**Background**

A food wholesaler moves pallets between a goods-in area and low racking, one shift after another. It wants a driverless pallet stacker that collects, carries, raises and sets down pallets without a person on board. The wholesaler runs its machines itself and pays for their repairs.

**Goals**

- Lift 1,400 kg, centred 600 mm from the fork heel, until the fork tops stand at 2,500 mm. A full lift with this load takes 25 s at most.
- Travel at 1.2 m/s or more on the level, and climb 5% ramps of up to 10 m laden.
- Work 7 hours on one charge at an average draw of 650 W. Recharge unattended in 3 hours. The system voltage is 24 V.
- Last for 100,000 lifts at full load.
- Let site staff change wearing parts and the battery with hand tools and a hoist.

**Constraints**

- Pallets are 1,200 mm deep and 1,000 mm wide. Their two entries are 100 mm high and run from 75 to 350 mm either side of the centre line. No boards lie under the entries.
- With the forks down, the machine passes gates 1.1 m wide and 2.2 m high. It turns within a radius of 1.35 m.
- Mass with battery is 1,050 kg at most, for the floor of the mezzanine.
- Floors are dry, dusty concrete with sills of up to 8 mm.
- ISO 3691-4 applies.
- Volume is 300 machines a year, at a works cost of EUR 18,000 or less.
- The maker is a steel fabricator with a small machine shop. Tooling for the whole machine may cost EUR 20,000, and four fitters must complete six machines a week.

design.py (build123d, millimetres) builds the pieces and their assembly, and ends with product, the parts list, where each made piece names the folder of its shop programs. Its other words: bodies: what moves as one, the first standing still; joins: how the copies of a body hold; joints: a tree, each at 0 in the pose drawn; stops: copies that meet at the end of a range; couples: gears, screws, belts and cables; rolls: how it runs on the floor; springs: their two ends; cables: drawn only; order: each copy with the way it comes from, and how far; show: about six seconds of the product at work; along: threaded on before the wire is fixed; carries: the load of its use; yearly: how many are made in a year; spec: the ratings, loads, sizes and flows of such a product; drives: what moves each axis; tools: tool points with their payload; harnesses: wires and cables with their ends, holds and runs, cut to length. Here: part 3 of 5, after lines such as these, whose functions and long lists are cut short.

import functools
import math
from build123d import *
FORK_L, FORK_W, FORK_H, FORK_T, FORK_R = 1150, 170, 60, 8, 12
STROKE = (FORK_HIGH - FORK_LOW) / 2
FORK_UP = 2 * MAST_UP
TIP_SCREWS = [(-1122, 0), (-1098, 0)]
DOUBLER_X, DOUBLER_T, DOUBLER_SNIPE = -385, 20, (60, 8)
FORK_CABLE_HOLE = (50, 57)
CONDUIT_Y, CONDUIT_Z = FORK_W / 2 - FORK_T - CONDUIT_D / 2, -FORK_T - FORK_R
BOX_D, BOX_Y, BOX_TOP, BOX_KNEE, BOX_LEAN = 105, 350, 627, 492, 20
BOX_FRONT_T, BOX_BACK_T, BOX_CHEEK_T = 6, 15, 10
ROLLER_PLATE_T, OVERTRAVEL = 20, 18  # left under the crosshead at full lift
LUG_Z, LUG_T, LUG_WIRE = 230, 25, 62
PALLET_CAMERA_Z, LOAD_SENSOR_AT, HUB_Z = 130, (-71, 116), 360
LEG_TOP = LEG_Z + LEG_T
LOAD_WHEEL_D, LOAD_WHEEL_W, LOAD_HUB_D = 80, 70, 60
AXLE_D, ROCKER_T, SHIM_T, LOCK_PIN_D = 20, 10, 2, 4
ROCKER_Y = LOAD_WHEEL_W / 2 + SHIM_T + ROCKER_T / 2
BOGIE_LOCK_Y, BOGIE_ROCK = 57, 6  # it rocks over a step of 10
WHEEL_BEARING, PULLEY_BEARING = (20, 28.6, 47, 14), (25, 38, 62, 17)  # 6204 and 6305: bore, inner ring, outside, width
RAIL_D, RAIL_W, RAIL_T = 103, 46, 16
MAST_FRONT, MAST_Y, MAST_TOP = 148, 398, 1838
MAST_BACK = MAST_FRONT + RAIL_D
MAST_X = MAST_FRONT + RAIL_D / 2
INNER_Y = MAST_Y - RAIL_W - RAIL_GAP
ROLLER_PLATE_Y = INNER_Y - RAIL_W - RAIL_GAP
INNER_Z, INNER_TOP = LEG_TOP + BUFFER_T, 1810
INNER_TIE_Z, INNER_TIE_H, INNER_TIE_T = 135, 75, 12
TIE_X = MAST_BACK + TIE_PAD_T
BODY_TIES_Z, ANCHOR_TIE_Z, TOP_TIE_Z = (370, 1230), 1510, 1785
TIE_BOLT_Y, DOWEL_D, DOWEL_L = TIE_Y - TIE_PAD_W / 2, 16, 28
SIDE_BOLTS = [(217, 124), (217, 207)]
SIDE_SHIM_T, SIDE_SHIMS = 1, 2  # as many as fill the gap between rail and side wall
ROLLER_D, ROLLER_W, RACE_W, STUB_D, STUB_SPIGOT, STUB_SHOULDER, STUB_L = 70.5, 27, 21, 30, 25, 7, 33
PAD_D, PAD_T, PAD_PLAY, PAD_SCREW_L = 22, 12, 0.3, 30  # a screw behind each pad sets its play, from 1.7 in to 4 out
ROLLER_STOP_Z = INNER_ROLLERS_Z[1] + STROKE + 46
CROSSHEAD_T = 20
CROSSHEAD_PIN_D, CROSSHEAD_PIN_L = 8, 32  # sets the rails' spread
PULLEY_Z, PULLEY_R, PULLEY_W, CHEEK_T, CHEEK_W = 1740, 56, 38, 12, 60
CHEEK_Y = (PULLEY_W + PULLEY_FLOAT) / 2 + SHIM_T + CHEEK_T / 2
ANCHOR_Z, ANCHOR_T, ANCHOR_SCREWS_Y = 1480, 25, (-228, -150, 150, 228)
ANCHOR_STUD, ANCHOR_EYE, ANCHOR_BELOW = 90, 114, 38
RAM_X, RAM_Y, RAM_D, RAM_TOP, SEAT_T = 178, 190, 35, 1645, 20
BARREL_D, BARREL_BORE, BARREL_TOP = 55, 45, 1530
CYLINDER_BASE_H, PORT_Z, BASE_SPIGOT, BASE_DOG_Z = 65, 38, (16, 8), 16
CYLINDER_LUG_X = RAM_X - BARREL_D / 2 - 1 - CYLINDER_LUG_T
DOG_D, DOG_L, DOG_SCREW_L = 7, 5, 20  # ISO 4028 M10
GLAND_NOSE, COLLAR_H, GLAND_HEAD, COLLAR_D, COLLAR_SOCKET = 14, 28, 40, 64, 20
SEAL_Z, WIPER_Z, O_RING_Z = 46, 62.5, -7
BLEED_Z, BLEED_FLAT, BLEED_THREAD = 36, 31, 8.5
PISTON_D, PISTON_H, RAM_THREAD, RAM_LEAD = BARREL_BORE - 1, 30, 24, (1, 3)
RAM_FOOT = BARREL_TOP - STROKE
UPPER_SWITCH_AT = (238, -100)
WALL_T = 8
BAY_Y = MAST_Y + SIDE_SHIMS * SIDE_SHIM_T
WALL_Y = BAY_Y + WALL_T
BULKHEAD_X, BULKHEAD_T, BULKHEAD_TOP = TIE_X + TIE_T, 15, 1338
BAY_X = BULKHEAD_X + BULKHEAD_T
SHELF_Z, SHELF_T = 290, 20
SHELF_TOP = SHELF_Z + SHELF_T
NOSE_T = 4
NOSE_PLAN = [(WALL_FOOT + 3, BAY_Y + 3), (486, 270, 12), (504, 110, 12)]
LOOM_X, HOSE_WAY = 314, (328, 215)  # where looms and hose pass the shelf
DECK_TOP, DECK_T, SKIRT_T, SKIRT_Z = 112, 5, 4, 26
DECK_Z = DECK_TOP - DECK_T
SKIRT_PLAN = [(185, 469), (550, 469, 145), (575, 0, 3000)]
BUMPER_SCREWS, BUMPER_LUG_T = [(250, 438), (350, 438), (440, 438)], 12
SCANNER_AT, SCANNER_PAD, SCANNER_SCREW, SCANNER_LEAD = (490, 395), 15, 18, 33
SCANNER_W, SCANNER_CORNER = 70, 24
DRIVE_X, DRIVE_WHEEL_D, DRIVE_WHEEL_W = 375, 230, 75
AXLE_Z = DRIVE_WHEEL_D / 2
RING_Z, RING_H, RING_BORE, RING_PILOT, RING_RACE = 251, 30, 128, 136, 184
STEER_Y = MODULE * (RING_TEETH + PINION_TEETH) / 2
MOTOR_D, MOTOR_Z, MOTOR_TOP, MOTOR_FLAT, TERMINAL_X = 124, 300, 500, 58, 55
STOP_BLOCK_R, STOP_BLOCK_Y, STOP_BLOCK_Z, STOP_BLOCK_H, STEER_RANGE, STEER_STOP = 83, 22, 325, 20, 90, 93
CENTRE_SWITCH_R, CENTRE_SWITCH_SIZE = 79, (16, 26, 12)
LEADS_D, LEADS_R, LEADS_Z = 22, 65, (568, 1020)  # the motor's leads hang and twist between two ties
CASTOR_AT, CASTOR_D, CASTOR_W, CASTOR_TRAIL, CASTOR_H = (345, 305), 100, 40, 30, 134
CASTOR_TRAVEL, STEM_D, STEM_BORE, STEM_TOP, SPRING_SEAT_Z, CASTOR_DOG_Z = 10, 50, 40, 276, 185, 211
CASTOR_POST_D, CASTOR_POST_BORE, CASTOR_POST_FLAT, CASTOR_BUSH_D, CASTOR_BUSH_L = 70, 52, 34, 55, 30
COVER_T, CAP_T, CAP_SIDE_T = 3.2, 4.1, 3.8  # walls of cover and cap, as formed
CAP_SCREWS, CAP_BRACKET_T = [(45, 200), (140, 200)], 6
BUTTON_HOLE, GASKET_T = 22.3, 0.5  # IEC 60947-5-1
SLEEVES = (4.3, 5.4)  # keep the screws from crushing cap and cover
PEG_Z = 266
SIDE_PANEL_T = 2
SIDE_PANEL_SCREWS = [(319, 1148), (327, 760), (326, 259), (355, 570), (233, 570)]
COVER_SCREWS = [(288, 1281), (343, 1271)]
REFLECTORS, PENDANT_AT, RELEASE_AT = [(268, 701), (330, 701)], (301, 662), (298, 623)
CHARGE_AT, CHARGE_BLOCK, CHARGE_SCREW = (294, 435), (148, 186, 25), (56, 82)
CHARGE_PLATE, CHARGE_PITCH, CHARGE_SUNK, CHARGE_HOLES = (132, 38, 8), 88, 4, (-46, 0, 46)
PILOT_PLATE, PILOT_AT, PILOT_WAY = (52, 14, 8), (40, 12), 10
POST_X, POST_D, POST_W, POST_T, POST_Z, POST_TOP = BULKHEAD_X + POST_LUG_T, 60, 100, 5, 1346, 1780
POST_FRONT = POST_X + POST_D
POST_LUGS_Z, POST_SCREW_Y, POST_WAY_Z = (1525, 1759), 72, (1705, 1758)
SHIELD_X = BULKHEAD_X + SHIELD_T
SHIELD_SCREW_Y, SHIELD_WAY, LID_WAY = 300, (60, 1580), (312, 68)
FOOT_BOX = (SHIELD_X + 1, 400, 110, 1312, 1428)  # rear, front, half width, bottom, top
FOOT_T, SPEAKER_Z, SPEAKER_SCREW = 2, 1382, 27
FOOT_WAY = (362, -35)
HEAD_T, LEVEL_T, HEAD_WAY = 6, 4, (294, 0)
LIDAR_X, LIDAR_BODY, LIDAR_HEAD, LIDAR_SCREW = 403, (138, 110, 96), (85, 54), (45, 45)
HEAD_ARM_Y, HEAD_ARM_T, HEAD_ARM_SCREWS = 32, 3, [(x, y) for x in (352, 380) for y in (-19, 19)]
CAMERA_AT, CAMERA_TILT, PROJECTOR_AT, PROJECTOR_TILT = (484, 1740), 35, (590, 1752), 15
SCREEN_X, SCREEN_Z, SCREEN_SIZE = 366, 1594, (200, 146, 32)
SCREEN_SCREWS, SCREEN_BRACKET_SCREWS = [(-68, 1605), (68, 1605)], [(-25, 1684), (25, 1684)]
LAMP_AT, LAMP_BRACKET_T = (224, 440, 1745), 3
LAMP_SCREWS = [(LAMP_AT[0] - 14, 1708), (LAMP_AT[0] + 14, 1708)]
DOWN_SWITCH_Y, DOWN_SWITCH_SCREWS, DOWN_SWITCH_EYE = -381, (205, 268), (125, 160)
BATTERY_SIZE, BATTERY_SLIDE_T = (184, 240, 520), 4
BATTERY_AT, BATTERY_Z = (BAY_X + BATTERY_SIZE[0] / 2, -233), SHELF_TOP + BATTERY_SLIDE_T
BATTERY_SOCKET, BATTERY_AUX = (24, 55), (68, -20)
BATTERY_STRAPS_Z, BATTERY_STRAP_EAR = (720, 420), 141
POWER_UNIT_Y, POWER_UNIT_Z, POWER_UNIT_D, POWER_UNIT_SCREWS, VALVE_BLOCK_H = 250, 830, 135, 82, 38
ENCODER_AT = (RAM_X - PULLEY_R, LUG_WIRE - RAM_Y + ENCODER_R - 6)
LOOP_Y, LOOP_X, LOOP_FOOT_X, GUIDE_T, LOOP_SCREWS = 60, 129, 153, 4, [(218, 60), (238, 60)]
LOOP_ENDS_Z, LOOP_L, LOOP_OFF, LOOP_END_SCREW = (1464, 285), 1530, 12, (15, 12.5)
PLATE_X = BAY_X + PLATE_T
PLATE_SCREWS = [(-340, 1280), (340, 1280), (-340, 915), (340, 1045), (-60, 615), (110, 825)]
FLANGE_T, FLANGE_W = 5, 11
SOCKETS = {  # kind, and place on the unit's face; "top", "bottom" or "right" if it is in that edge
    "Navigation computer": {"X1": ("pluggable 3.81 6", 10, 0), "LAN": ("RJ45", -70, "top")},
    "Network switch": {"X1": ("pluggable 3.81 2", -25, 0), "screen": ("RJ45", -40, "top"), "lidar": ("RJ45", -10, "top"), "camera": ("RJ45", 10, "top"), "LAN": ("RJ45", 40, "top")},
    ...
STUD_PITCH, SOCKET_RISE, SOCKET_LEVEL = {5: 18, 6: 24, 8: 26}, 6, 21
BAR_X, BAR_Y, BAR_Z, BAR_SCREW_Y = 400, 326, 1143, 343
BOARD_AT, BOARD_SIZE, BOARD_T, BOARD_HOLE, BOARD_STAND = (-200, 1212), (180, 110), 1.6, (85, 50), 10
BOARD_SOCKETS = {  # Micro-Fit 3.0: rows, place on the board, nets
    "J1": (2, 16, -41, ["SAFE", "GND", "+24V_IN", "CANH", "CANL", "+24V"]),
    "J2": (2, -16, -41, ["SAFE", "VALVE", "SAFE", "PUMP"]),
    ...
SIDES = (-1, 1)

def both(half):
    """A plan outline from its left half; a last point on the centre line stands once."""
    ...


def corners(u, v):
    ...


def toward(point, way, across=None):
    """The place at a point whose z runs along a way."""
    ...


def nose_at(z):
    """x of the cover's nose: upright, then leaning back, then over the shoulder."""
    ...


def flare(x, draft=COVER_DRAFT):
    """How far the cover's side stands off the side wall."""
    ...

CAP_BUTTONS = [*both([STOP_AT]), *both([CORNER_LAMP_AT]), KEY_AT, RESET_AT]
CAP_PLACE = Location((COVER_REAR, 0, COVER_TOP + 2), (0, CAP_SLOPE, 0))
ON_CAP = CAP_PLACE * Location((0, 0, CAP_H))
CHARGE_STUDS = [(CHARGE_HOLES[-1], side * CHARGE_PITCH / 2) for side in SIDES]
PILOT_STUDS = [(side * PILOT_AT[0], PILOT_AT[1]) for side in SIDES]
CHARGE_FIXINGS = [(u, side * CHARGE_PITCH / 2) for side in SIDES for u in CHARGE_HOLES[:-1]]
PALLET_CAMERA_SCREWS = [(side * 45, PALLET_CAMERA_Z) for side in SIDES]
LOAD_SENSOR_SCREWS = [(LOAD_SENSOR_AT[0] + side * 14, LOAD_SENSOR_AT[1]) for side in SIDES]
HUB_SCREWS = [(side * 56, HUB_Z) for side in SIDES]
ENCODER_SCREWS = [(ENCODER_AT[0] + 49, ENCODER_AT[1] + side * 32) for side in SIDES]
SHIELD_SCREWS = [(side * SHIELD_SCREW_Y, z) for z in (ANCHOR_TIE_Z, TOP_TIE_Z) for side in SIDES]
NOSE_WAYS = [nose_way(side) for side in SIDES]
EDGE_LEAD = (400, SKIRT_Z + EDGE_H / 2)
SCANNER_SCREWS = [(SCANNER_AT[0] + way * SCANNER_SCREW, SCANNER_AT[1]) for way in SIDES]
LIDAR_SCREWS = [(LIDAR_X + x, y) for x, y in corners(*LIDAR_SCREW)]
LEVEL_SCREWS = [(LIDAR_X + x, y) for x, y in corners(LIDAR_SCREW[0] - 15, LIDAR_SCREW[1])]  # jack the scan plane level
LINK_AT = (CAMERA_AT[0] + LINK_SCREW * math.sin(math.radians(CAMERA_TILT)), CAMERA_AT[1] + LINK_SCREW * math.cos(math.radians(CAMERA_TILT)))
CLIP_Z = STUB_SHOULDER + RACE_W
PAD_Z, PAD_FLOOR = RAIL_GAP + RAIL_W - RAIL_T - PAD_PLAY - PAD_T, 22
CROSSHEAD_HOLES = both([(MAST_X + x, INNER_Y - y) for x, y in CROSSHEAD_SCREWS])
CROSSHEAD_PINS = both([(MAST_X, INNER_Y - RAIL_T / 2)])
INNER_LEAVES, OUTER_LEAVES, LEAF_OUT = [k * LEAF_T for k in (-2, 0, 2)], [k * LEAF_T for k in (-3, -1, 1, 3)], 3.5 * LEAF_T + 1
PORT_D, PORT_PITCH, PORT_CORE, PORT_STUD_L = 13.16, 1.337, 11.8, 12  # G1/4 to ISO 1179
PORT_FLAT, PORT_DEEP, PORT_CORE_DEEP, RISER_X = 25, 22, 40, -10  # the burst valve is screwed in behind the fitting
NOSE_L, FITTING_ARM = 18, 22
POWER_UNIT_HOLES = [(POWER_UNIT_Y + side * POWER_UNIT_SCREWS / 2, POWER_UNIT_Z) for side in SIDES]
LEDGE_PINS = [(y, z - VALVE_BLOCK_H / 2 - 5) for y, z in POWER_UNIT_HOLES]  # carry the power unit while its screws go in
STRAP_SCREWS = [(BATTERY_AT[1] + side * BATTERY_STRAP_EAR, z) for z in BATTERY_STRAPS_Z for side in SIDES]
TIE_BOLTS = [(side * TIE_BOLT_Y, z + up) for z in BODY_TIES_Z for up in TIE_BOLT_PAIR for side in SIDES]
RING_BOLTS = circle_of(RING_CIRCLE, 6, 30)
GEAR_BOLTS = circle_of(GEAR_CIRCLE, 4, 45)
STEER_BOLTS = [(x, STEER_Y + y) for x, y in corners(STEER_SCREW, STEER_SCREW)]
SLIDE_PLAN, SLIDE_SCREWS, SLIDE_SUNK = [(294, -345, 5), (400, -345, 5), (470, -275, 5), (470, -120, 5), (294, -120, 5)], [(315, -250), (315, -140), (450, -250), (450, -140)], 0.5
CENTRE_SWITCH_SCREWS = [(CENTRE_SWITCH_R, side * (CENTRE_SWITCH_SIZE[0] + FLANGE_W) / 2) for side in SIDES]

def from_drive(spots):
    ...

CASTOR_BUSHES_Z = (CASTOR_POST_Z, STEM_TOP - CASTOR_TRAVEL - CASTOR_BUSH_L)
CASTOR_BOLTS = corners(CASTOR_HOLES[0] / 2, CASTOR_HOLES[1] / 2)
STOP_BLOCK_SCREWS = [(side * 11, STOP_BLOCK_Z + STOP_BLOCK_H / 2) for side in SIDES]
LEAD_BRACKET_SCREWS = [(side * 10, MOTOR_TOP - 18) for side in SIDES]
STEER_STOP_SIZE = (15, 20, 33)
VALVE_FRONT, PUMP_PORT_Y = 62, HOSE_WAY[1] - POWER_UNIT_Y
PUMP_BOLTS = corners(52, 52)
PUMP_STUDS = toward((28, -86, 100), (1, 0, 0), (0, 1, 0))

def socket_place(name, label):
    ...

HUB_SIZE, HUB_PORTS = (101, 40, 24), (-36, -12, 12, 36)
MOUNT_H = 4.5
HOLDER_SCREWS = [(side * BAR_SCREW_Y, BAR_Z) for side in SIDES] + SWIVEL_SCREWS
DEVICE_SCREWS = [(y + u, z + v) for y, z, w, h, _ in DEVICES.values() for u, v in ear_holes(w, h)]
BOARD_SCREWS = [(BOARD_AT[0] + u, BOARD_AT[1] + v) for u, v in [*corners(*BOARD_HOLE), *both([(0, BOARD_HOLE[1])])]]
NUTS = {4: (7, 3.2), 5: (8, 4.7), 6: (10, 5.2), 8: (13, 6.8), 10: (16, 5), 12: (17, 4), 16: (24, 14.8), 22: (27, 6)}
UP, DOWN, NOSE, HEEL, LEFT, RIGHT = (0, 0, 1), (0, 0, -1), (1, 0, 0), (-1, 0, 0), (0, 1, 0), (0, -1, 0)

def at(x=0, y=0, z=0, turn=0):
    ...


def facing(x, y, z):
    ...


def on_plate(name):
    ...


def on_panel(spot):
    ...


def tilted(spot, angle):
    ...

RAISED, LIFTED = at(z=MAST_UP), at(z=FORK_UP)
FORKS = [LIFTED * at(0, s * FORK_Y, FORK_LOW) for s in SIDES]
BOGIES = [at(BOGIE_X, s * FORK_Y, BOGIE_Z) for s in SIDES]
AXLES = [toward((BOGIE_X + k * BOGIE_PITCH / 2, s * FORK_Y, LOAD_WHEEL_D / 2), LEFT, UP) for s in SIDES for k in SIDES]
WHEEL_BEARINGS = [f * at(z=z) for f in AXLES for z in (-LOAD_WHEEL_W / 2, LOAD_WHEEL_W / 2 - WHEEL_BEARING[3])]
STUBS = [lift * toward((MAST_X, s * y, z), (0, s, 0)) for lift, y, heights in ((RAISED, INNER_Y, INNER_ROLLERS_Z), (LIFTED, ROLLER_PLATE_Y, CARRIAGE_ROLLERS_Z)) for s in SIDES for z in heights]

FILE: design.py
PULLEYS = [RAISED * toward((RAM_X, s * RAM_Y, PULLEY_Z), LEFT, NOSE) for s in SIDES]
PULLEY_BEARINGS = [f * at(z=z) for f in PULLEYS for z in (-PULLEY_W / 2, PULLEY_W / 2 - PULLEY_BEARING[3])]
BASES = [at(RAM_X, s * RAM_Y, LEG_TOP, -90 * s) for s in SIDES]
PORTS = [toward((RAM_X, s * (RAM_Y - PORT_FLAT), LEG_TOP + PORT_Z), (0, -s, 0), NOSE) for s in SIDES]
GLANDS = [at(RAM_X, s * RAM_Y, BARREL_TOP + GLAND_NOSE, -90 * s) for s in SIDES]
RAMS = [RAISED * at(RAM_X, s * RAM_Y, RAM_FOOT) for s in SIDES]
ANCHORS = [at(x, s * RAM_Y, z - ANCHOR_BELOW) for x, z in ((RAM_X + PULLEY_R, ANCHOR_Z), (RAM_X - PULLEY_R, LUG_Z + FORK_UP)) for s in SIDES]
CHAIN_PINS = [f * toward((0, 0, ANCHOR_EYE), LEFT, NOSE) for f in ANCHORS]
LOOP_ENDS = [toward((LOOP_X, LOOP_Y, LOOP_ENDS_Z[0]), HEEL, DOWN), LIFTED * toward((BOX_D, -LOOP_Y, LOOP_ENDS_Z[1]), NOSE, DOWN)]
CASTORS = [at(CASTOR_AT[0], s * CASTOR_AT[1]) for s in SIDES]
PINION = at(DRIVE_X, STEER_Y, RING_Z, -90)
PUMP = at(BAY_X + POWER_UNIT_D / 2 + 2, POWER_UNIT_Y, POWER_UNIT_Z)
PUMP_PORT = PUMP * toward((VALVE_FRONT, PUMP_PORT_Y, 0), NOSE, DOWN)
SCANNERS = [at(SCANNER_AT[0], s * SCANNER_AT[1], DECK_TOP + SCANNER_PAD) for s in SIDES]
LIDAR = at(LIDAR_X, 0, POST_TOP + HEAD_T + LEVEL_T)
LAMPS = [at(LAMP_AT[0], s * LAMP_AT[1], LAMP_AT[2]) for s in SIDES]
CAP_SEATS = [ON_CAP * at(x, y, -CAP_T) for x, y in both(CAP_SCREWS)]
COVER_SEATS = [[toward((x, s * WALL_Y, z), (0, s, 0)) for s in SIDES] for x, z in COVER_SCREWS]
BUTTONS = [ON_CAP * at(x, y, GASKET_T) for x, y in CAP_BUTTONS]
CONTACT_FACE = on_panel(CHARGE_AT) * at(z=CHARGE_BLOCK[2] - CHARGE_SUNK + CHARGE_PLATE[2])
HANDS = {"right": -1, "left": 1}
WALL_TIES = {"right": (980, 835, 690, 545, 255), "left": (980, 835, 545, 400, 255)}
CAP_TIES, BAR_TIES, LAMP_TIES = (-270, -130, 0, 130, 270), (-305, -215, -100, 40, 160, 305), (130, 245, 360)
CAP_LOOM_X, CAP_DOWN = 160, tuple(-ON_CAP.z_axis.direction)


def point(place, x=0, y=0, z=0):
    return tuple((place * at(x, y, z)).position)


def numbered(name, s):
    return f"{name}-{SIDES.index(s) + 1}"


MOUNTS = {  # the piece under it, place, way out of the face, way of the bundle, the bundle's diameter
    **{f"{hand} {z}": (numbered("Side wall", s), (LOOM_X, s * BAY_Y, z), (0, -s, 0), UP, 14) for hand, s in HANDS.items() for z in WALL_TIES[hand]},
    **{f"charge {z}": ("Side wall-1", (368, -BAY_Y, z), LEFT, UP, 20) for z in (620, 740, 860)},
    "castor": ("Side wall-2", (LOOM_X, BAY_Y, 145), RIGHT, UP, 4),
    "steering supply": ("Bulkhead-1", (BAY_X, -93, 850), NOSE, UP, 10),
    "beam corner": ("Right leg-1", (137, -303, LEG_TOP), UP, LEFT, 4.7),
    "beam front": ("Right leg-1", (128, -220, LEG_TOP), UP, LEFT, 4.7),
    "beam rear": ("Right leg-1", (232, -156, LEG_TOP), UP, NOSE, 9.4),
    "shelf": ("Drive shelf-1", (285, -265, SHELF_Z), DOWN, LEFT, 9.4),
    "shelf front": ("Drive shelf-1", (478, 70, SHELF_TOP), UP, LEFT, 3.2),
    "shelf left": ("Drive shelf-1", (430, 270, SHELF_TOP), UP, (-1, 1, 0), 3.2),
    "post": ("Post-1", (POST_FRONT - POST_T, 0, POST_Z + 20), HEEL, UP, 15),
    "head": ("Head plate-1", (412, 0, POST_TOP), DOWN, NOSE, 10),
    **{f"{hand} lamp {y}": ("Mast guard-1", (SHIELD_X, s * y, POST_WAY_Z[0]), NOSE, LEFT, 4.5) for hand, s in HANDS.items() for y in LAMP_TIES},
    **{f"{hand} post": ("Post-1", (POST_X + POST_D / 2, s * POST_W / 2, 1490), (0, s, 0), UP, 5.5 + s) for hand, s in HANDS.items()},
    "hub": ("Carriage front-1", point(LIFTED, BOX_FRONT_T, 0, 238), NOSE, UP, 6),
    **{f"{hand} box": ("Carriage front-1", point(LIFTED, BOX_FRONT_T, s * 92, 185), NOSE, LEFT, 3.2) for hand, s in HANDS.items()},
    **{f"{hand} toe": (numbered("Fork tip plate", s), point(f, -1025, -25 * s, -FORK_T), DOWN, NOSE, 3.2) for (hand, s), f in zip(HANDS.items(), FORKS)},
    **{f"cap {y}": ("Cap-1", point(ON_CAP, CAP_LOOM_X, y, -CAP_T), CAP_DOWN, LEFT, 6) for y in CAP_TIES},
}

PLACES = {
    # Legs and outer mast
    "Base beam": [at()],
    "Right leg": [at()],
    "Left leg": [at()],
    "Cylinder lug": [at(CYLINDER_LUG_X, s * RAM_Y, LEG_TOP) for s in SIDES],
    "Right outer rail": [at(MAST_X, -MAST_Y)],
    "Left outer rail": [at(MAST_X, MAST_Y, turn=180)],
    "Tie pad": [at(MAST_BACK, s * TIE_BOLT_Y, z) for z in (*BODY_TIES_Z, ANCHOR_TIE_Z, TOP_TIE_Z) for s in SIDES],
    "Body tie": [at(TIE_X, 0, z) for z in BODY_TIES_Z],
    "Anchor tie": [at(TIE_X, 0, ANCHOR_TIE_Z)],
    "Top tie": [at(TIE_X, 0, TOP_TIE_Z)],
    "Mast strap": [at(MAST_FRONT, s * (MAST_Y - RAIL_W / 2)) for s in SIDES],
    "Mast buffer": [at(MAST_X, s * (INNER_Y - RAIL_W / 2), LEG_TOP) for s in SIDES],
    "Mast dowel": [facing(TIE_X, 0, z) for z in BODY_TIES_Z],
    "Mast guard": [at()],
    "Guard screw": [facing(SHIELD_X, y, z) for y, z in SHIELD_SCREWS],
    "Guard grommet": [facing(BULKHEAD_X, s * SHIELD_WAY[0], SHIELD_WAY[1]) for s in SIDES] + [at(x, y, FOOT_BOX[4] - FOOT_T) for x, y in both([LID_WAY])],
    # Bogies
    "Rocker": [f * at(0, s * ROCKER_Y) for f in BOGIES for s in SIDES],
    "Rocker bush": [f * toward((0, s * ROCKER_Y - ROCKER_T / 2, 0), LEFT) for f in BOGIES for s in SIDES],
    "Wheel axle": AXLES,
    "Bogie pin": [f * toward((0, 0, 0), LEFT, UP) for f in BOGIES],
    "Spring pin": [f * toward((-20, 0, s * ROCKER_Y), NOSE) for f in AXLES for s in SIDES]
        + [f * at(0, BOGIE_LOCK_Y, -16) for f in BOGIES] + [f * toward((-20, 0, s * CHEEK_Y), NOSE) for f in PULLEYS for s in SIDES],
    "Load wheel hub": AXLES,
    "Load wheel tread": AXLES,
    "Wheel bearing inner": WHEEL_BEARINGS,
    "Wheel bearing outer": WHEEL_BEARINGS,
    "Wheel shim": [f * at(0, 0, z) for f in AXLES for z in (-LOAD_WHEEL_W / 2 - SHIM_T, LOAD_WHEEL_W / 2)],
    # Inner mast
    "Inner rail": [RAISED * at(MAST_X, s * INNER_Y, turn=90 + 90 * s) for s in SIDES],
    "Inner tie": [RAISED * at(MAST_BACK - INNER_TIE_T - 2, 0, INNER_TIE_Z)],
    "Roller stub": STUBS,
    "Roller race": [f * at(0, 0, STUB_SHOULDER) for f in STUBS],
    "Mast roller": [f * at(0, 0, STUB_SHOULDER) for f in STUBS],
    "Circlip": [f * at(0, 0, CLIP_Z) for f in STUBS],
    "Thrust pad": [f * at(0, 0, PAD_Z) for f in STUBS],
    "Pad screw": [f * toward((0, 0, PAD_Z - PAD_SCREW_L), DOWN) for f in STUBS],
    "Roller stop screw": [toward((MAST_X, s * MAST_Y, ROLLER_STOP_Z), (0, s, 0)) for s in SIDES],
    "Crosshead": [RAISED * at(0, 0, INNER_TOP)],
    "Crosshead pin": [RAISED * at(x, y, INNER_TOP + CROSSHEAD_T - CROSSHEAD_PIN_L) for x, y in CROSSHEAD_PINS[::-1]],
    "Crosshead screw": [RAISED * at(x, y, INNER_TOP + CROSSHEAD_T) for x, y in CROSSHEAD_HOLES],
    "Pulley cheek": [RAISED * at(RAM_X, s * RAM_Y + k * CHEEK_Y, PULLEY_Z) for s in SIDES for k in SIDES],
    "Ram seat": [RAISED * at(RAM_X, s * RAM_Y, RAM_TOP) for s in SIDES],
    "Chain pulley": PULLEYS,
    "Pulley pin": PULLEYS,
    "Pulley bearing inner": PULLEY_BEARINGS,
    "Pulley bearing outer": PULLEY_BEARINGS,
    "Pulley spacer": [f * at(0, 0, PULLEY_BEARING[3] - PULLEY_W / 2) for f in PULLEYS],
    "Pulley shim": [f * at(0, 0, z) for f in PULLEYS for z in (-PULLEY_W / 2 - SHIM_T, PULLEY_W / 2)],
    # Cylinders and chains
    "Anchor plate": [at(0, 0, ANCHOR_Z)],
    "Anchor plate screw": [toward((BULKHEAD_X, y, ANCHOR_Z + ANCHOR_T / 2), NOSE) for y in ANCHOR_SCREWS_Y],
    "Cylinder base": BASES,
    "Barrel": [f * at(0, 0, CYLINDER_BASE_H) for f in BASES],
    "Cylinder collar": GLANDS,
    "Gland": GLANDS,
    "Rod seal": [f * at(0, 0, SEAL_Z + 0.15) for f in GLANDS],
    "Rod wiper": [f * at(0, 0, WIPER_Z) for f in GLANDS],
    "Gland O-ring": [f * at(0, 0, O_RING_Z) for f in GLANDS],
    "Bleed seal": [f * facing(BLEED_FLAT, 0, BLEED_Z) for f in GLANDS],
    "Bleed screw": [f * facing(BLEED_FLAT + 1, 0, BLEED_Z) for f in GLANDS],
    "Ram": RAMS,
    "Guide piston": RAMS,
    "Piston screw": [f * toward((0, 0, -PISTON_H), DOWN) for f in RAMS],
    "Ram screw": [RAISED * at(RAM_X, s * RAM_Y, RAM_TOP + SEAT_T) for s in SIDES],
    "Dog screw": [toward((CYLINDER_LUG_X - 4.5, s * RAM_Y, LEG_TOP + BASE_DOG_Z), HEEL) for s in SIDES] + [f * toward((-STEM_BORE / 2 - 0.5 - DOG_SCREW_L, 0, CASTOR_DOG_Z), HEEL) for f in CASTORS],
    "Dog screw nut": [toward((CYLINDER_LUG_X, s * RAM_Y, LEG_TOP + BASE_DOG_Z), HEEL, LEFT) for s in SIDES] + [f * toward((-CASTOR_POST_FLAT, 0, CASTOR_DOG_Z), HEEL, UP) for f in CASTORS],
    "Burst valve": [f * at(z=-PORT_STUD_L - 1) for f in PORTS],
    "Hose adaptor": PORTS[:1],
    "Hose tee": PORTS[1:],
    "Hose elbow": [PUMP_PORT],
    "Chain anchor": ANCHORS,
    "Anchor nut": [f * at(0, 0, z, 90) for f in ANCHORS for z in (ANCHOR_BELOW + ANCHOR_T, ANCHOR_BELOW - NUTS[16][1], ANCHOR_BELOW - 2 * NUTS[16][1])],
    "Leaf chain end": [f * at(0, 0, ANCHOR_EYE) for f in ANCHORS],
    "Chain pin": CHAIN_PINS,
    "Chain clip": [f * at(z=LEAF_OUT) for f in CHAIN_PINS],
    # Carriage and forks
    "Fork": FORKS,
    "Fork tip plate": FORKS,
    "Fork tip rim": FORKS,

    "Fork doubler": [f * at(0, s * (FORK_W / 2 - FORK_T - DOUBLER_T / 2)) for f in FORKS for s in SIDES],
    "Fork conduit": [f * toward((0, -s * CONDUIT_Y, CONDUIT_Z), HEEL) for f, s in zip(FORKS, SIDES)],
    "Carriage front": [LIFTED],
    "Carriage back": [LIFTED],
    "Carriage cheek": [LIFTED * at(0, s * (BOX_Y - BOX_CHEEK_T / 2)) for s in SIDES],
    "Roller plate": [LIFTED * at(0, s * (ROLLER_PLATE_Y - ROLLER_PLATE_T / 2)) for s in SIDES],
    "Chain lug": [LIFTED * at(0, s * RAM_Y, LUG_Z) for s in SIDES],
    "Tip sensor": FORKS,
    "Tip sensor screw": [f * toward((x, y, -FORK_T - 11), DOWN) for f in FORKS for x, y in TIP_SCREWS],
    "Pallet camera": [LIFTED * facing(BOX_FRONT_T, 0, PALLET_CAMERA_Z)],
    "Load sensor": [LIFTED * facing(BOX_FRONT_T, *LOAD_SENSOR_AT)],
    "Sensor hub": [LIFTED * facing(BOX_FRONT_T, 0, HUB_Z)],
    "Fork grommet": [f * at(FORK_CABLE_HOLE[0], -s * FORK_CABLE_HOLE[1], -FORK_T) for f, s in zip(FORKS, SIDES)],
    "Carriage unit screw": [LIFTED * facing(BOX_FRONT_T + FLANGE_T, y, z) for y, z in PALLET_CAMERA_SCREWS + LOAD_SENSOR_SCREWS + HUB_SCREWS],
    "Height encoder": [at(*ENCODER_AT, LEG_TOP)],
    "Encoder screw": [at(x, y, LEG_TOP + 4) for x, y in ENCODER_SCREWS],
    "Wire stud": [LIFTED * toward((RAM_X - PULLEY_R, LUG_WIRE - RAM_Y, LUG_Z), DOWN)],
    "Down switch": [at(0, DOWN_SWITCH_Y)],
    "Down switch screw": [toward((MAST_FRONT - 16, DOWN_SWITCH_Y, z), HEEL) for z in DOWN_SWITCH_SCREWS],
    "Upper switch": [at(*UPPER_SWITCH_AT, INNER_TIE_Z + INNER_TIE_H + STROKE + 3)],
    "Switch nut": [at(*UPPER_SWITCH_AT, ANCHOR_Z + ANCHOR_T), on_panel(RELEASE_AT) * toward((0, 0, -SIDE_PANEL_T), DOWN)],
    "Energy chain guide": [at(0, 0, ANCHOR_Z + ANCHOR_T)],
    "Chain guide screw": [at(x, y, ANCHOR_Z + ANCHOR_T + GUIDE_T) for x, y in LOOP_SCREWS] + [at(LOOP_FOOT_X, LOOP_Y, LEG_TOP + GUIDE_T)],
    "Energy chain end": LOOP_ENDS,
    "Energy chain screw": [f * at(x, y, LOOP_OFF - 8) for f in LOOP_ENDS for x, y in both([LOOP_END_SCREW])],
    # Drive chassis
    "Drive shelf": [at(0, 0, SHELF_Z)],
    "Bulkhead": [at(BULKHEAD_X)],
    "Side wall": [at(0, s * (BAY_Y + WALL_T / 2)) for s in SIDES],
    "Nose wall": [at()],
    "Bumper lug": [Location((0, 0, DECK_Z - BUMPER_LUG_T / 2), (90 - 90 * s, 0, 0)) for s in SIDES],
    "Cap bracket": [at(BAY_X, s * CAP_SCREWS[0][1]) for s in SIDES],
    "Pinion guard": [at(DRIVE_X, STEER_Y)],
    "Steering stop": [at(DRIVE_X, 0, SHELF_TOP, s * STEER_STOP) * at(STOP_BLOCK_R - 5.5, s * (STOP_BLOCK_Y + STEER_STOP_SIZE[1] / 2)) for s in SIDES],
    "Hose grommet": [at(*HOSE_WAY, SHELF_Z)],
    "Castor post": CASTORS,
    "Castor bush": [f * at(z=z) for f in CASTORS for z in CASTOR_BUSHES_Z],
    "Castor foot": [f * at(z=CASTOR_H) for f in CASTORS],
    "Castor stem": CASTORS,
    "Stem screw": [f * toward((0, 0, CASTOR_H), DOWN) for f in CASTORS],
    "Castor spring": [f * at(z=SPRING_SEAT_Z) for f in CASTORS],
    "Castor top": CASTORS,
    "Castor fork": CASTORS,
    "Castor wheel": [f * toward((-CASTOR_TRAIL, 0, CASTOR_D / 2), LEFT) for f in CASTORS],
    "Castor screw": [f * toward((x, y, CASTOR_H - 6), DOWN) for f in CASTORS for x, y in CASTOR_BOLTS],
    "Mast bolt": [facing(BAY_X + 3, y, z) for y, z in TIE_BOLTS],
    "Mast washer": [facing(BAY_X, y, z) for y, z in TIE_BOLTS],
    "Side shim": [at(0, s * (MAST_Y + (k + 0.5) * SIDE_SHIM_T)) for k in range(SIDE_SHIMS) for s in SIDES],
    "Side bolt": [toward((x, s * WALL_Y, z), (0, s, 0)) for s in SIDES for x, z in SIDE_BOLTS],
    # Steered drive
    "Slewing ring": [at(DRIVE_X, 0, RING_Z)],
    "Ring gear": [at(DRIVE_X, 0, RING_Z)],
    "Ring screw": [at(x, y, SHELF_TOP) for x, y in from_drive(RING_BOLTS)],
    "Gear screw": [toward((x, y, RING_Z - 12), DOWN) for x, y in from_drive(GEAR_BOLTS)],
    "Drive gearbox": [at(DRIVE_X)],
    "Traction motor": [at(DRIVE_X)],
    "Traction brake": [at(DRIVE_X, 0, MOTOR_TOP)],
    "Traction encoder": [at(DRIVE_X, 0, MOTOR_TOP)],
    "Stop block": [at(DRIVE_X)],
    "Stop block screw": [facing(DRIVE_X + STOP_BLOCK_R, y, z) for y, z in STOP_BLOCK_SCREWS],
    "Lead bracket": [at(DRIVE_X)],
    "Lead bracket screw": [facing(DRIVE_X + MOTOR_FLAT + 3, y, z) for y, z in LEAD_BRACKET_SCREWS],
    "Centre switch": [toward((DRIVE_X + CENTRE_SWITCH_R, 0, SHELF_TOP), UP, LEFT)],
    "Centre switch screw": [at(x, y, SHELF_TOP + FLANGE_T) for x, y in from_drive(CENTRE_SWITCH_SCREWS)],
    "Drive hub": [toward((DRIVE_X, 0, AXLE_Z), LEFT)],
    "Drive tyre": [toward((DRIVE_X, 0, AXLE_Z), LEFT)],
    "Steering servo": [at(DRIVE_X, STEER_Y, SHELF_TOP)],
    "Steering shaft": [PINION],
    "Key": [PINION],
    "Steering pinion": [PINION],
    "Pinion washer": [PINION * at(0, 0, -3)],
    "Pinion screw": [PINION * toward((0, 0, -3), DOWN)],
    "Servo screw": [at(x, y, SHELF_TOP + 10) for x, y in from_drive(STEER_BOLTS)],
    # Power and control
    "Valve block": [PUMP],
    "Oil tank": [PUMP],
    "Pump motor": [PUMP],
    "Pump bolt": [PUMP * at(x, y, 26) for x, y in PUMP_BOLTS],
    "Power unit screw": [toward((BULKHEAD_X, y, z), HEEL) for y, z in POWER_UNIT_HOLES],
    "Ledge pin": [facing(BULKHEAD_X, y, z) for y, z in LEDGE_PINS],
    "Battery": [at(*BATTERY_AT, BATTERY_Z)],
    "Battery slide": [at(z=SHELF_TOP)],
    "Slide screw": [at(x, y, BATTERY_Z - SLIDE_SUNK) for x, y in SLIDE_SCREWS],
    "Battery eye": [at(*BATTERY_AT, BATTERY_Z + BATTERY_SIZE[2])],
    "Battery strap": [at(BAY_X, BATTERY_AT[1], z) for z in BATTERY_STRAPS_Z],
    "Strap screw": [facing(BAY_X + 3, y, z) for y, z in STRAP_SCREWS],
    "Electrical plate": [at(BAY_X)],
    "Plate screw": [facing(PLATE_X, y, z) for y, z in PLATE_SCREWS],
    "Navigation computer": [on_plate("Navigation computer")],
    "Network switch": [on_plate("Network switch")],
    "Safety controller": [on_plate("Safety controller")],
    "DC converter": [on_plate("DC converter")],
    "Fuse module": [on_plate("Fuse module")],
    "Traction drive": [on_plate("Traction drive")],
    "Steering drive": [on_plate("Steering drive")],
    "Fuse block": [on_plate("Fuse block")],
    "Main contactor": [on_plate("Main contactor")],
    "Precharge relay": [on_plate("Precharge relay")],
    "Unit screw": [facing(PLATE_X + FLANGE_T, y, z) for y, z in DEVICE_SCREWS],
    "Lacing bar": [at(PLATE_X, 0, BAR_Z)],
    "Cable bracket": [at()],
    "Holder screw": [facing(PLATE_X + 3, y, z) for y, z in HOLDER_SCREWS],
    "Tie mount": [toward(spot, out, along) for _, spot, out, along, _ in MOUNTS.values()],
    "Standoff": [facing(PLATE_X, y, z) for y, z in BOARD_SCREWS],
    "Vehicle board": [facing(PLATE_X + BOARD_STAND, *BOARD_AT)],
    "Board screw": [facing(PLATE_X + BOARD_STAND + BOARD_T, y, z) for y, z in BOARD_SCREWS],
    # Bumper
    "Bumper deck": [at(0, 0, DECK_Z)],
    "Bumper skirt": [at()],
    "Safety edge": [at(0, 0, SKIRT_Z)],
    "Bumper screw": [at(x, y, DECK_TOP) for x, y in both(BUMPER_SCREWS)],
    "Scanner pad": [f * at(0, 0, -SCANNER_PAD) for f in SCANNERS],
    "Safety scanner": SCANNERS,
    "Scanner window": SCANNERS,
    "Scanner lens": [f * at(SCANNER_W / 2 - SCANNER_CORNER, s * (SCANNER_W / 2 - SCANNER_CORNER), turn=45 * s) for f, s in zip(SCANNERS, SIDES)],
    "Scanner screw": [toward((x, y, DECK_Z), DOWN) for x, y in both(SCANNER_SCREWS)],
    "Nose grommet": NOSE_WAYS,
    # Post and sensor head
    "Post": [at(POST_X + POST_D / 2)],
    "Post lug": [at(BULKHEAD_X, 0, z) for z in POST_LUGS_Z],
    "Foot box": [at()],
    "Foot lid": [at()],
    "Head plate": [at(0, 0, POST_TOP)],
    "Post screw": [facing(POST_X, s * POST_SCREW_Y, z) for z in POST_LUGS_Z for s in SIDES],
    "Post grommet": [toward((POST_X + POST_D / 2, s * (POST_W / 2 - POST_T), POST_WAY_Z[0]), (0, s, 0)) for s in SIDES] + [facing(POST_FRONT - POST_T, 0, POST_WAY_Z[1])],
    "Lid grommet": [at(*FOOT_WAY, FOOT_BOX[4] - FOOT_T)],
    "Cable gland": [at(*HEAD_WAY, POST_TOP + HEAD_T)],
    "Speaker": [toward((FOOT_BOX[1] - FOOT_T, 0, SPEAKER_Z), HEEL, LEFT)],
    "Speaker screw": [facing(FOOT_BOX[1], y, SPEAKER_Z + z) for y, z in corners(SPEAKER_SCREW, SPEAKER_SCREW)],
    "Levelling screw": [toward((x, y, POST_TOP), DOWN) for x, y in LEVEL_SCREWS],
    "Levelling plate": [LIDAR * at(0, 0, -LEVEL_T)],
    "Navigation lidar": [LIDAR],
    "Lidar window": [LIDAR * at(0, 0, LIDAR_BODY[2])],
    "Lidar screw": [toward((x, y, POST_TOP), DOWN) for x, y in LIDAR_SCREWS],
    "Head arm": [at()],
    "Head arm screw": [toward((x, y, POST_TOP - HEAD_ARM_T), DOWN) for x, y in HEAD_ARM_SCREWS],
    "Projector link": [at(0, s * (HEAD_ARM_Y + 1.5 * HEAD_ARM_T)) for s in SIDES],
    "Obstacle camera": [tilted(CAMERA_AT, CAMERA_TILT)],
    "Arc projector": [tilted(PROJECTOR_AT, PROJECTOR_TILT)],
    "Tilt screw": [toward((x, s * (HEAD_ARM_Y + 2 * HEAD_ARM_T), z), (0, s, 0)) for s in SIDES for x, z in (CAMERA_AT, LINK_AT, PROJECTOR_AT)],
    "Screen bracket": [at()],
    "Screen": [facing(SCREEN_X, 0, SCREEN_Z)],
    "Screen glass": [facing(SCREEN_X, 0, SCREEN_Z)],
    "Screen screw": [toward((SCREEN_X - 3, y, z), HEEL) for y, z in SCREEN_SCREWS],
    "Screen bracket screw": [facing(POST_FRONT + 3, y, z) for y, z in SCREEN_BRACKET_SCREWS],
    "Lamp bracket": [at(LAMP_AT[0], s * MAST_Y, LAMP_AT[2], 90 - 90 * s) for s in SIDES],
    "Lamp bracket screw": [toward((x, s * (MAST_Y + LAMP_BRACKET_T), z), (0, s, 0)) for s in SIDES for x, z in LAMP_SCREWS],
    "Status lamp": LAMPS,
    "Status lamp dome": LAMPS,
    # Covers and controls
    "Cap": [CAP_PLACE],
    "Short sleeve": CAP_SEATS + COVER_SEATS[1],
    "Long sleeve": COVER_SEATS[0],
    "Cap screw": [f * at(z=SLEEVES[0] + 1) for f in CAP_SEATS],
    "Panel gasket": [f * at(z=-GASKET_T) for f in BUTTONS],
    "Emergency stop": BUTTONS[:2],
    "Emergency stop head": BUTTONS[:2],
    "Corner lamp": BUTTONS[2:4],
    "Key switch": BUTTONS[4:5],
    "Reset button": BUTTONS[5:],
    "Panel nut": [f * toward((0, 0, -CAP_T - GASKET_T), DOWN) for f in BUTTONS] + [f * toward((0, 0, -LAMP_BRACKET_T), DOWN) for f in LAMPS],
    "Right side panel": [at(0, -WALL_Y - SIDE_PANEL_T)],
    "Left side panel": [at(0, WALL_Y)],
    "Side panel screw": [toward((x, s * (WALL_Y + SIDE_PANEL_T), z), (0, s, 0)) for s in SIDES for x, z in SIDE_PANEL_SCREWS],
    "Reflector": [on_panel(spot) for spot in REFLECTORS],
    "Pendant socket": [on_panel(PENDANT_AT)],
    "Socket nut": [on_panel(PENDANT_AT) * toward((0, 0, -SIDE_PANEL_T), DOWN)],
    "Brake release button": [on_panel(RELEASE_AT)],
    "Charging block": [on_panel(CHARGE_AT)],
    "Charging plate": [CONTACT_FACE * at(0, s * CHARGE_PITCH / 2, -CHARGE_PLATE[2]) for s in SIDES],
    "Pilot contact": [CONTACT_FACE * at(u, v, -PILOT_PLATE[2]) for u, v in PILOT_STUDS],
    "Contact spacer": [on_panel(CHARGE_AT) * at(u, v) for u, v in CHARGE_STUDS],
    "Contact screw": [CONTACT_FACE * at(u, v) for u, v in CHARGE_FIXINGS],
    "Contact stud": [CONTACT_FACE * at(u, v) for u, v in CHARGE_STUDS],
    "Contact nut": [on_panel(CHARGE_AT) * toward((u, v, -k * NUTS[8][1]), DOWN) for k in (0, 1, 2.3) for u, v in CHARGE_STUDS],
    "Pilot screw": [CONTACT_FACE * at(u, v) for u, v in PILOT_STUDS],
    "Pilot nut": [on_panel(CHARGE_AT) * toward((u, v, PILOT_WAY - 0.8), DOWN) for u, v in PILOT_STUDS],
    "Charging block washer": [on_panel(CHARGE_AT) * at(u, v, CHARGE_BLOCK[2]) for u, v in corners(*CHARGE_SCREW)],
    "Charging block screw": [on_panel(CHARGE_AT) * at(u, v, CHARGE_BLOCK[2] + 1) for u, v in corners(*CHARGE_SCREW)],
    "Cover": [at()],
    "Cover peg": [toward((nose_at(PEG_Z) - COVER_T, 0, PEG_Z), HEEL)],
    "Peg grommet": [facing(NOSE_PLAN[-1][0] - NOSE_T, 0, PEG_Z)],
    "Cover washer": [toward((x, s * (WALL_Y + k), z), (0, s, 0)) for s in SIDES for x, z in COVER_SCREWS for k in range(round(flare(x)))],
    "Cover screw": [f * at(z=length + 1) for length, seats in zip(SLEEVES[::-1], COVER_SEATS) for f in seats],
}


# ---- Wiring and hoses
def ties(*names):
    return {name: {"tie": f"Tie mount-{k}", "at": tuple(Vector(spot) + Vector(out) * (MOUNT_H + d / 2)), "along": along}
            for k, (name, (_, spot, out, along, d)) in enumerate(MOUNTS.items(), 1) if name in names}


def harness(name, after, ends, runs, wires=(), cables=(), holds=None):
    """Takes the ties that its runs name."""
    named = [stop for run in runs for stop in (run["via"] if isinstance(run, dict) else run) if isinstance(stop, str)]
    return {"name": name, "after": after, "ends": ends, "holds": ties(*named) | (holds or {}), "runs": runs, "wires": list(wires), "cables": list(cables)}


def end(copy, spot, out, by="lead", **more):
    return {"on": copy, "by": by, "at": spot, "out": out, **more}


def plug(unit, label, **more):
    place = on_plate(unit) * socket_place(unit, label)
    return end(f"{unit}-1", point(place, z=SOCKET_RISE), tuple(place.z_axis.direction), SOCKETS[unit][label][0], row=tuple(place.x_axis.direction), **more)


def studs(copy, kind, place, out):
    _, size, count = kind.split()
    pins = {str(k + 1): point(place, (k - (int(count) - 1) / 2) * STUD_PITCH[int(size[1:])], z=SOCKET_RISE) for k in range(int(count))}
    return end(copy, point(place, z=SOCKET_RISE), out, f"ring {size}", row=tuple(place.z_axis.direction), pins=pins)


def lugs(unit, label, out):
    return studs(f"{unit}-1", SOCKETS[unit][label][0], on_plate(unit) * socket_place(unit, label), out)


def header(reference, **more):
    return {"board": "Vehicle board-1", "ref": reference, "out": NOSE, **more}


def fitting(copy, name, x, z):
    """A hose's end on a fitting's branch, or on its run if x is 0."""
    place = PLACES[name][0]
    return end(copy, point(place, x, 0, z), tuple((place.x_axis if x else place.z_axis).direction), "fitting", drawn=f"{name}-1")


def hub_port(k, **more):
    return end("Sensor hub-1", point(HUB, HUB_PORTS[k], -HUB_SIZE[1] / 2 - SOCKET_RISE, HUB_SIZE[2] / 2), DOWN, "M8 4", keyed="by numbered sleeves", **more)


def sensor_lead(a, b, net):
    return cable("3x0.14 cable", 3.2, a, b, 0.03, ("SENSOR+", 1, 1), ("GND", 3, 3), (net, 4, 4))


def breakout(spot, along):
    return {"at": spot, "along": along}


def braided(*via):
    return {"via": via, "cover": "braid"}


def taut(name, numbers):
    """A run straight along a row of ties."""
    names = [f"{name} {k}" for k in numbers]
    spots = [Vector((ties(tie) or BAR_HOLDS)[tie]["at"]) for tie in names]
    lengths = [round((b - a).length + (0.3 if max(map(abs, b - a)) > 0.999 * (b - a).length else 2), 1) for a, b in zip(spots, spots[1:])]
    return [names[0], *[stop for step in zip(lengths, names[1:]) for stop in step]]


def inline(kind, spot, out, mate, **more):
    return {"by": kind, "at": spot, "out": out, "mates": mate, **more}


def strands(a, b, size, amps, *rows):
    """rows: net, pin at a, pin at b, colour."""
    return [[net, f"{a}.{p}", f"{b}.{q}", f"{size} mm2 {colour} flex", amps] for net, p, q, colour in rows]


def supply(net, size, amps):
    return strands("a", "b", size, amps, (net, 1, 1, "red"), ("B-", 2, 2, "black"))


def cable(kind, d, a, b, amps, *rows):
    """rows: net, pin at a, pin at b; the cores have the colours of IEC 60947-5-2."""
    colours = ("brown", "blue", "black", "white", "grey", "pink", "violet", "orange", "green", "yellow", "red")
    return {"kind": kind, "d": d, "from": a, "to": b, "cores": [[net, str(p), str(q), colour, amps] for (net, p, q), colour in zip(rows, colours)]}


def ready(kind, d, a="a", b="b"):
    return {"kind": kind, "d": d, "from": a, "to": b}


def can(a, high_a, b, high_b):
    return cable("2x0.25 twisted pair", 3.6, a, b, 0.05, ("CANH", high_a, high_b), ("CANL", high_a + 1, high_b + 1))


BATTERY_TOP = at(*BATTERY_AT, BATTERY_Z + BATTERY_SIZE[2])
BATTERY_PLUGS = [end("Battery-1", point(BATTERY_TOP, *spot, 24), UP, "SB175", row=LEFT, keyed="by the housing's colour") for spot in both([BATTERY_SOCKET])]
CHARGE_LUGS = [end(f"Contact nut-{k}", point(on_panel(CHARGE_AT), *spot, -2 * NUTS[8][1]), out, "ring M8", row=LEFT, after="Contact nut-3") for k, spot, out in zip((3, 4), CHARGE_STUDS, ((1, 0, 1), UP))]
BAR_HOLDS = {f"bar {y}": {"tie": "Lacing bar-1", "at": (BAR_X + 9, y, BAR_Z), "along": LEFT} for y in BAR_TIES}
CAP_PLUG, FOOT_PLUG, PILOT_PLUG = (428, 170, 1225), (285, -165, 165), (340, -386, 600)
CAP_NETS = ["STOP_A", "STOP_A_BACK", "STOP_B", "STOP_B_BACK", "RESET", "RESET_BACK", "MANUAL", "MANUAL_BACK", "KEY", "KEY_BACK", "+24V", "TURN_R", "+24V", "TURN_L"]
SCANNER_NETS = ["OSSD1", "OSSD2", "WARNING", "FIELD_A1", "FIELD_A2", "FIELD_B1", "FIELD_B2", "FIELD_C1", "FIELD_C2"]
PENDANT_NETS = ["PENDANT+", "GND", "HOLD_A", "HOLD_B", "PENDANT_H", "PENDANT_L"]
HOSE, PATCH_CABLE = ("black hydraulic hose 12x6.4", 12), ("Cat6 patch cable", 5)

POWER_HARNESSES = [
    harness("Battery lead", "Battery strap-1", {"battery": BATTERY_PLUGS[0], "contactor": lugs("Main contactor", "in", DOWN), "minus": lugs("Fuse block", "minus", DOWN)},
            [["battery", 190, "contactor"], ["battery", 141, "minus"]],
            strands("battery", "contactor", 50, 100, ("B+", 1, 1, "red")) + strands("battery", "minus", 50, 100, ("B-", 2, 1, "black"))),
    harness("Contactor link", "Holder screw-1", {"a": lugs("Main contactor", "out", LEFT), "b": lugs("Fuse block", "plus", RIGHT)}, [["a", 56, "b"]], strands("a", "b", 50, 100, ("B+ switched", 1, 1, "red"))),
    harness("Pump supply", "Plate screw-1", {"a": lugs("Fuse block", "pump", LEFT), "b": studs("Pump motor-1", "ring M8 2", PUMP * PUMP_STUDS, UP)},
            [["a", 425, (335, 0, 1058), (350, 100, 1050), (385, 155, 1015), "b"]], supply("PUMP+", 35, 55)),  # root mean square of 120 A for a fifth of the time
    harness("Traction supply", "Holder screw-1", {"a": lugs("Fuse block", "traction", LEFT), "b": lugs("Traction drive", "supply", RIGHT)}, [["a", 134, "b"]], supply("TRACTION+", 35, 78)),
    harness("Steering supply", "Plate screw-1", {"a": lugs("Fuse block", "steering", LEFT), "b": plug("Steering drive", "supply")}, [["a", 175, "steering supply", 155, "b"]], supply("STEERING+", 6, 20)),
    harness("Charge lead", "Charging block screw-1", {"battery": BATTERY_PLUGS[1] | {"after": "Battery strap-1"}, "minus": CHARGE_LUGS[0], "plus": CHARGE_LUGS[1]},
            [["battery", 221, (385, -338, 965), *taut("charge", (860, 740, 620)), 140, "plus"], ["charge 620", 235, (374, -388, 480), "minus"]],
            strands("battery", "plus", 35, 80, ("CHARGE+", 1, 1, "red")) + strands("battery", "minus", 35, 80, ("B-", 2, 1, "black"))),
    harness("Traction motor", "Plate screw-1", {"drive": lugs("Traction drive", "motor", UP), "feedback": plug("Traction drive", "X2"), "speed": plug("Safety controller", "X6"),
                                                "motor": end("Traction motor-1", (DRIVE_X + TERMINAL_X, 0, MOTOR_TOP + 6), UP)},
            [["drive", 220, (358, 0, 1020), (398, 0, 1066), "swivel"], ["swivel", 488, "neck", 63.5, "motor"], ["feedback", 200, (395, 50, 990), (410, 35, 1060), "swivel"], ["speed", 265, (420, 150, 1065), (440, 50, 1075), "swivel"]],
            strands("drive", "motor", 25, 68, ("U", 1, 1, "brown"), ("V", 2, 2, "black"), ("W", 3, 3, "grey")) + strands("feedback", "motor", 0.5, 1, ("BRAKE+", 1, 4, "red"), ("BRAKE-", 2, 5, "blue")),
            [cable("4x0.14 screened robot cable", 4.6, name, "motor", 0.1, *[(net + core, k + n, pin + n) for n, core in enumerate(("+", "-", "_A", "_B"))])
             for name, net, k, pin in (("feedback", "ENCODER", 4, 6), ("speed", "SPEED", 1, 10))],
            {name: {"tie": copy, "at": (DRIVE_X + LEADS_R, 0, z), "along": UP} for name, copy, z in zip(("neck", "swivel"), ("Lead bracket-1", "Cable bracket-1"), LEADS_Z)}),
    harness("Steering motor", "Plate screw-1", {"a": plug("Steering drive", "motor"), "b": end("Steering servo-1", (DRIVE_X - 30, STEER_Y - 15, 440), HEEL)}, [["a", 175, (310, 100, 490), "b"]],
            strands("a", "b", 4, 20, ("SU", 1, 1, "brown"), ("SV", 2, 2, "black"), ("SW", 3, 3, "grey")),
            [cable("4x0.14 screened cable", 4.2, "a", "b", 0.1, ("ANGLE+", 4, 4), ("ANGLE-", 5, 5), ("ANGLE_A", 6, 6), ("ANGLE_B", 7, 7))]),
    harness("Feed hose", "Hose tee-1", {"a": fitting("Valve block-1", "Hose elbow", FITTING_ARM, FITTING_ARM), "b": fitting("Cylinder base-2", "Hose tee", FITTING_ARM, FITTING_ARM)},
            [["a", 850, (440, HOSE_WAY[1], 580), (345, HOSE_WAY[1], 400), (*HOSE_WAY, SHELF_Z), (305, 170, 140), "b"]], cables=[ready(*HOSE)]),
    harness("Link hose", "Hose tee-1", {"a": fitting("Cylinder base-1", "Hose adaptor", 0, NOSE_L), "b": fitting("Cylinder base-2", "Hose tee", 0, FITTING_ARM + NOSE_L)},
            [["a", 282, (200, 0, LEG_TOP + PORT_Z), "b"]], cables=[ready(*HOSE)]),
]

CONTROL_LOOM = harness("Control", "Charging block screw-1", {
    "battery": end("Battery-1", point(BATTERY_TOP, *BATTERY_AUX, SOCKET_RISE), UP, "M12 power 4", after="Battery strap-1"), "converter": plug("DC converter", "X1"), "fuses": plug("Fuse module", "X1"),
    "computer": plug("Navigation computer", "X1"), "switch": plug("Network switch", "X1"), "coil": plug("Main contactor", "coil"),
    "precharge": plug("Precharge relay", "X1"), "link": plug("Fuse block", "precharge"),
    "safety": plug("Safety controller", "X1"), "stops": plug("Safety controller", "X2"), "inputs": plug("Safety controller", "X5"),
    **{f"{hand} field": plug("Safety controller", label, keyed="by coding pins") for hand, label in zip(HANDS, ("X3", "X4"))},
    "traction": plug("Traction drive", "X1"), "steering": plug("Steering drive", "X1"),
    "board": header("J1"), "hydraulics": header("J2"), "sensors": header("J3"), "lamps": header("J4"),
    "cap": inline("Micro-Fit 2x7", CAP_PLUG, DOWN, "Cap.plug", row=LEFT, pitch=3), "foot": inline("M12 8", FOOT_PLUG, UP, "Mast foot.plug"), "pilot": inline("Micro-Fit 2x1", PILOT_PLUG, UP, "Pilot lead.plug"),
    "valve": end("Valve block-1", point(PUMP, 20, 91, 16), UP, "Deutsch 2"), "pump": end("Pump motor-1", point(PUMP, -10, -86, 130), UP, "Superseal 2"),
    "pendant": end("Pendant socket-1", point(on_panel(PENDANT_AT), z=-14), LEFT, "JST PH 6", row=UP), "release": end("Brake release button-1", point(on_panel(RELEASE_AT), z=-14), LEFT, "JST PH 2", row=UP),
    "centre": end("Centre switch-1", (DRIVE_X + CENTRE_SWITCH_R + CENTRE_SWITCH_SIZE[1] / 2, 0, SHELF_TOP + 6), NOSE),
    "edge": end("Safety edge-1", (EDGE_LEAD[0], SKIRT_PLAN[0][1], EDGE_LEAD[1]), RIGHT, "M8 3"),
    **{f"{hand} scanner": end(numbered("Safety scanner", s), point(f, -32 - SOCKET_RISE, 0, SCANNER_LEAD), HEEL, "M12 12") for (hand, s), f in zip(HANDS.items(), SCANNERS)},
}, [
    braided(*taut("bar", BAR_TIES)),
    ["sensors", 165, "bar -215"], ["coil", 165, "bar -215"], ["link", 135, (395, -240, 1085), "bar -215"], braided("battery", 352, (440, -230, 1040), "bar -100"), ["precharge", 115, (385, -135, 1115), "bar -100"],
    ["hydraulics", 175, "bar -100"], ["board", 145, "bar -100"], ["lamps", 120, "bar -100"], ["switch", 125, "bar 40"], ["converter", 135, (395, -35, 1108), (414, -70, 1128), "bar -100"], braided("traction", 220, (398, 70, 1050), "bar 160"),
    ["fuses", 145, (402, 140, 1098), (418, 186, 1120), "bar 160"], ["cap", 90, "bar 160"], braided("steering", 460, (415, 115, 850), (425, 115, 1060), "bar 160"),
    ["computer", 120, "bar 160"], ["safety", 100, "bar 160"], ["stops", 105, (400, 205, 1118), "bar 160"], ["pump", 255, (380, 215, 1040), (420, 245, 1100), "bar 305"],
    ["inputs", 127, "bar 305"], ["right field", 160, (405, 272, 1105), "bar 305"], ["left field", 145, (420, 268, 1095), "bar 305"],
    braided("bar 305", 247, (385, 375, 1100), *taut("left", WALL_TIES["left"])), ["left 980", 145, "valve"], ["left 400", 225, (345, 355, 325), "shelf left", 220, "shelf front", 85, "centre"],
    ["left 255", 185, (326, 366, 195), (354, 360, 170), point(NOSE_WAYS[1]), "left scanner"], ["left 255", 115, "castor", 165, (355, 394, 85), (392, 415, 52), "edge"],
    braided("bar -305", 247, (385, -375, 1100), *taut("right", WALL_TIES["right"])),
    ["right 255", 185, (326, -366, 195), (354, -360, 170), point(NOSE_WAYS[0]), "right scanner"],
    ["right 255", 195, (298, -360, 212), (286, -320, 255), "shelf", 145, "foot"], ["right 690", 90, "pilot"], ["right 835", 200, (301, -366, 690), "pendant"], ["right 690", 90, (304, -372, 640), "release"],
], [
    *strands("battery", "converter", 1.5, 8, ("AUX+", 1, 1, "red"), ("B-", 2, 2, "black")), *strands("converter", "fuses", 1.5, 7.3, ("CONTROL+", 5, 1, "red"), ("GND", 6, 2, "blue")),
    *strands("fuses", "computer", 0.5, 1.3, ("COMPUTER+", 3, 1, "red"), ("GND", 4, 2, "blue")), *strands("fuses", "switch", 0.5, 1.2, ("SWITCH+", 5, 1, "red"), ("GND", 6, 2, "blue")),
    *strands("fuses", "safety", 0.5, 1, ("SAFETY+", 7, 1, "red"), ("GND", 8, 2, "blue")), *strands("fuses", "board", 0.75, 2.4, ("+24V_IN", 9, 3, "red"), ("GND", 10, 2, "blue")),
    *strands("safety", "coil", 0.5, 0.5, ("COIL+", 3, 1, "orange"), ("COIL-", 4, 2, "blue")), *strands("safety", "board", 0.5, 1.3, ("+24V", 7, 6, "red"), ("SAFE", 8, 1, "orange")),
    *strands("safety", "coil", 0.34, 0.1, ("MIRROR", 9, 3, "yellow"), ("MIRROR_BACK", 10, 4, "yellow")), *strands("safety", "precharge", 0.34, 0.1, ("PRECHARGE+", 11, 3, "orange"), ("PRECHARGE-", 12, 4, "blue")),
    *strands("converter", "precharge", 1.5, 0.5, ("AUX+", 7, 1, "red")), *strands("precharge", "link", 0.75, 0.5, ("PRECHARGE", 2, 1, "red")),
    *strands("safety", "traction", 0.34, 0.1, ("STO_1", 5, 5, "orange"), ("STO_2", 6, 6, "orange")), *strands("traction", "steering", 0.34, 0.1, ("STO_1", 9, 5, "orange"), ("STO_2", 10, 6, "orange")),
    *strands("fuses", "traction", 0.5, 1.4, ("LOGIC+", 11, 1, "red"), ("GND", 12, 2, "blue")), *strands("traction", "steering", 0.5, 0.2, ("LOGIC+", 7, 1, "red"), ("GND", 8, 2, "blue")),
    *strands("hydraulics", "valve", 0.5, 0.9, ("SAFE", 1, 1, "orange"), ("VALVE", 2, 2, "violet")), *strands("hydraulics", "pump", 0.5, 0.5, ("SAFE", 3, 1, "orange"), ("PUMP", 4, 2, "grey")),
    *strands("stops", "cap", 0.34, 0.1, *[(net, k, k, "yellow") for k, net in enumerate(CAP_NETS[:8], 1)]),
    *strands("converter", "cap", 0.34, 0.1, *[(net, k + 2, k + 8, "white") for k, net in enumerate(CAP_NETS[8:10], 1)]),
    *strands("lamps", "cap", 0.34, 0.1, *[(net, k, k + 10, "red" if k % 2 else "green") for k, net in enumerate(CAP_NETS[10:], 1)]),
    *strands("sensors", "pilot", 0.34, 0.01, ("PILOT", 7, 1, "white"), ("DOCKED", 8, 2, "grey")),
    *strands("inputs", "release", 0.2, 0.01, ("RELEASE", 8, 1, "yellow"), ("RELEASE_BACK", 9, 2, "yellow")),
], [
    can("board", 4, "computer", 3), can("computer", 3, "safety", 13), can("safety", 13, "traction", 3), can("traction", 3, "steering", 3),
    cable("2x0.34 twisted pair", 3.8, "battery", "computer", 0.05, ("BMS_A", 3, 5), ("BMS_B", 4, 6)),
    cable("6x0.25 cable", 5.4, "sensors", "foot", 0.05, *[(net, k, k) for k, net in enumerate(BOARD_SOCKETS["J3"][-1][:6], 1)]),
    *[cable("12x0.14 cable", 5.8, f"{hand} field", f"{hand} scanner", 0.2, ("SCANNER+", 1, 1), ("GND", 2, 2), *[(f"{net} {hand}", k, k) for k, net in enumerate(SCANNER_NETS, 3)]) for hand in HANDS],
    cable("2x0.25 cable", 4, "inputs", "edge", 0.01, ("EDGE", 1, 1), ("EDGE_BACK", 2, 3)),
    cable("2x0.14 cable", 3, "inputs", "foot", 0.01, ("HEIGHT_2", 3, 7), ("DOWN_2", 4, 8)),
    cable("3x0.14 cable", 3.2, "inputs", "centre", 0.02, ("CENTRE+", 5, 1), ("GND", 6, 2), ("CENTRE", 7, 3)),
    cable("6x0.14 cable, twisted pairs", 4.5, "inputs", "pendant", 0.1, *[(net, k + 9, k) for k, net in enumerate(PENDANT_NETS, 1)]),
], BAR_HOLDS)
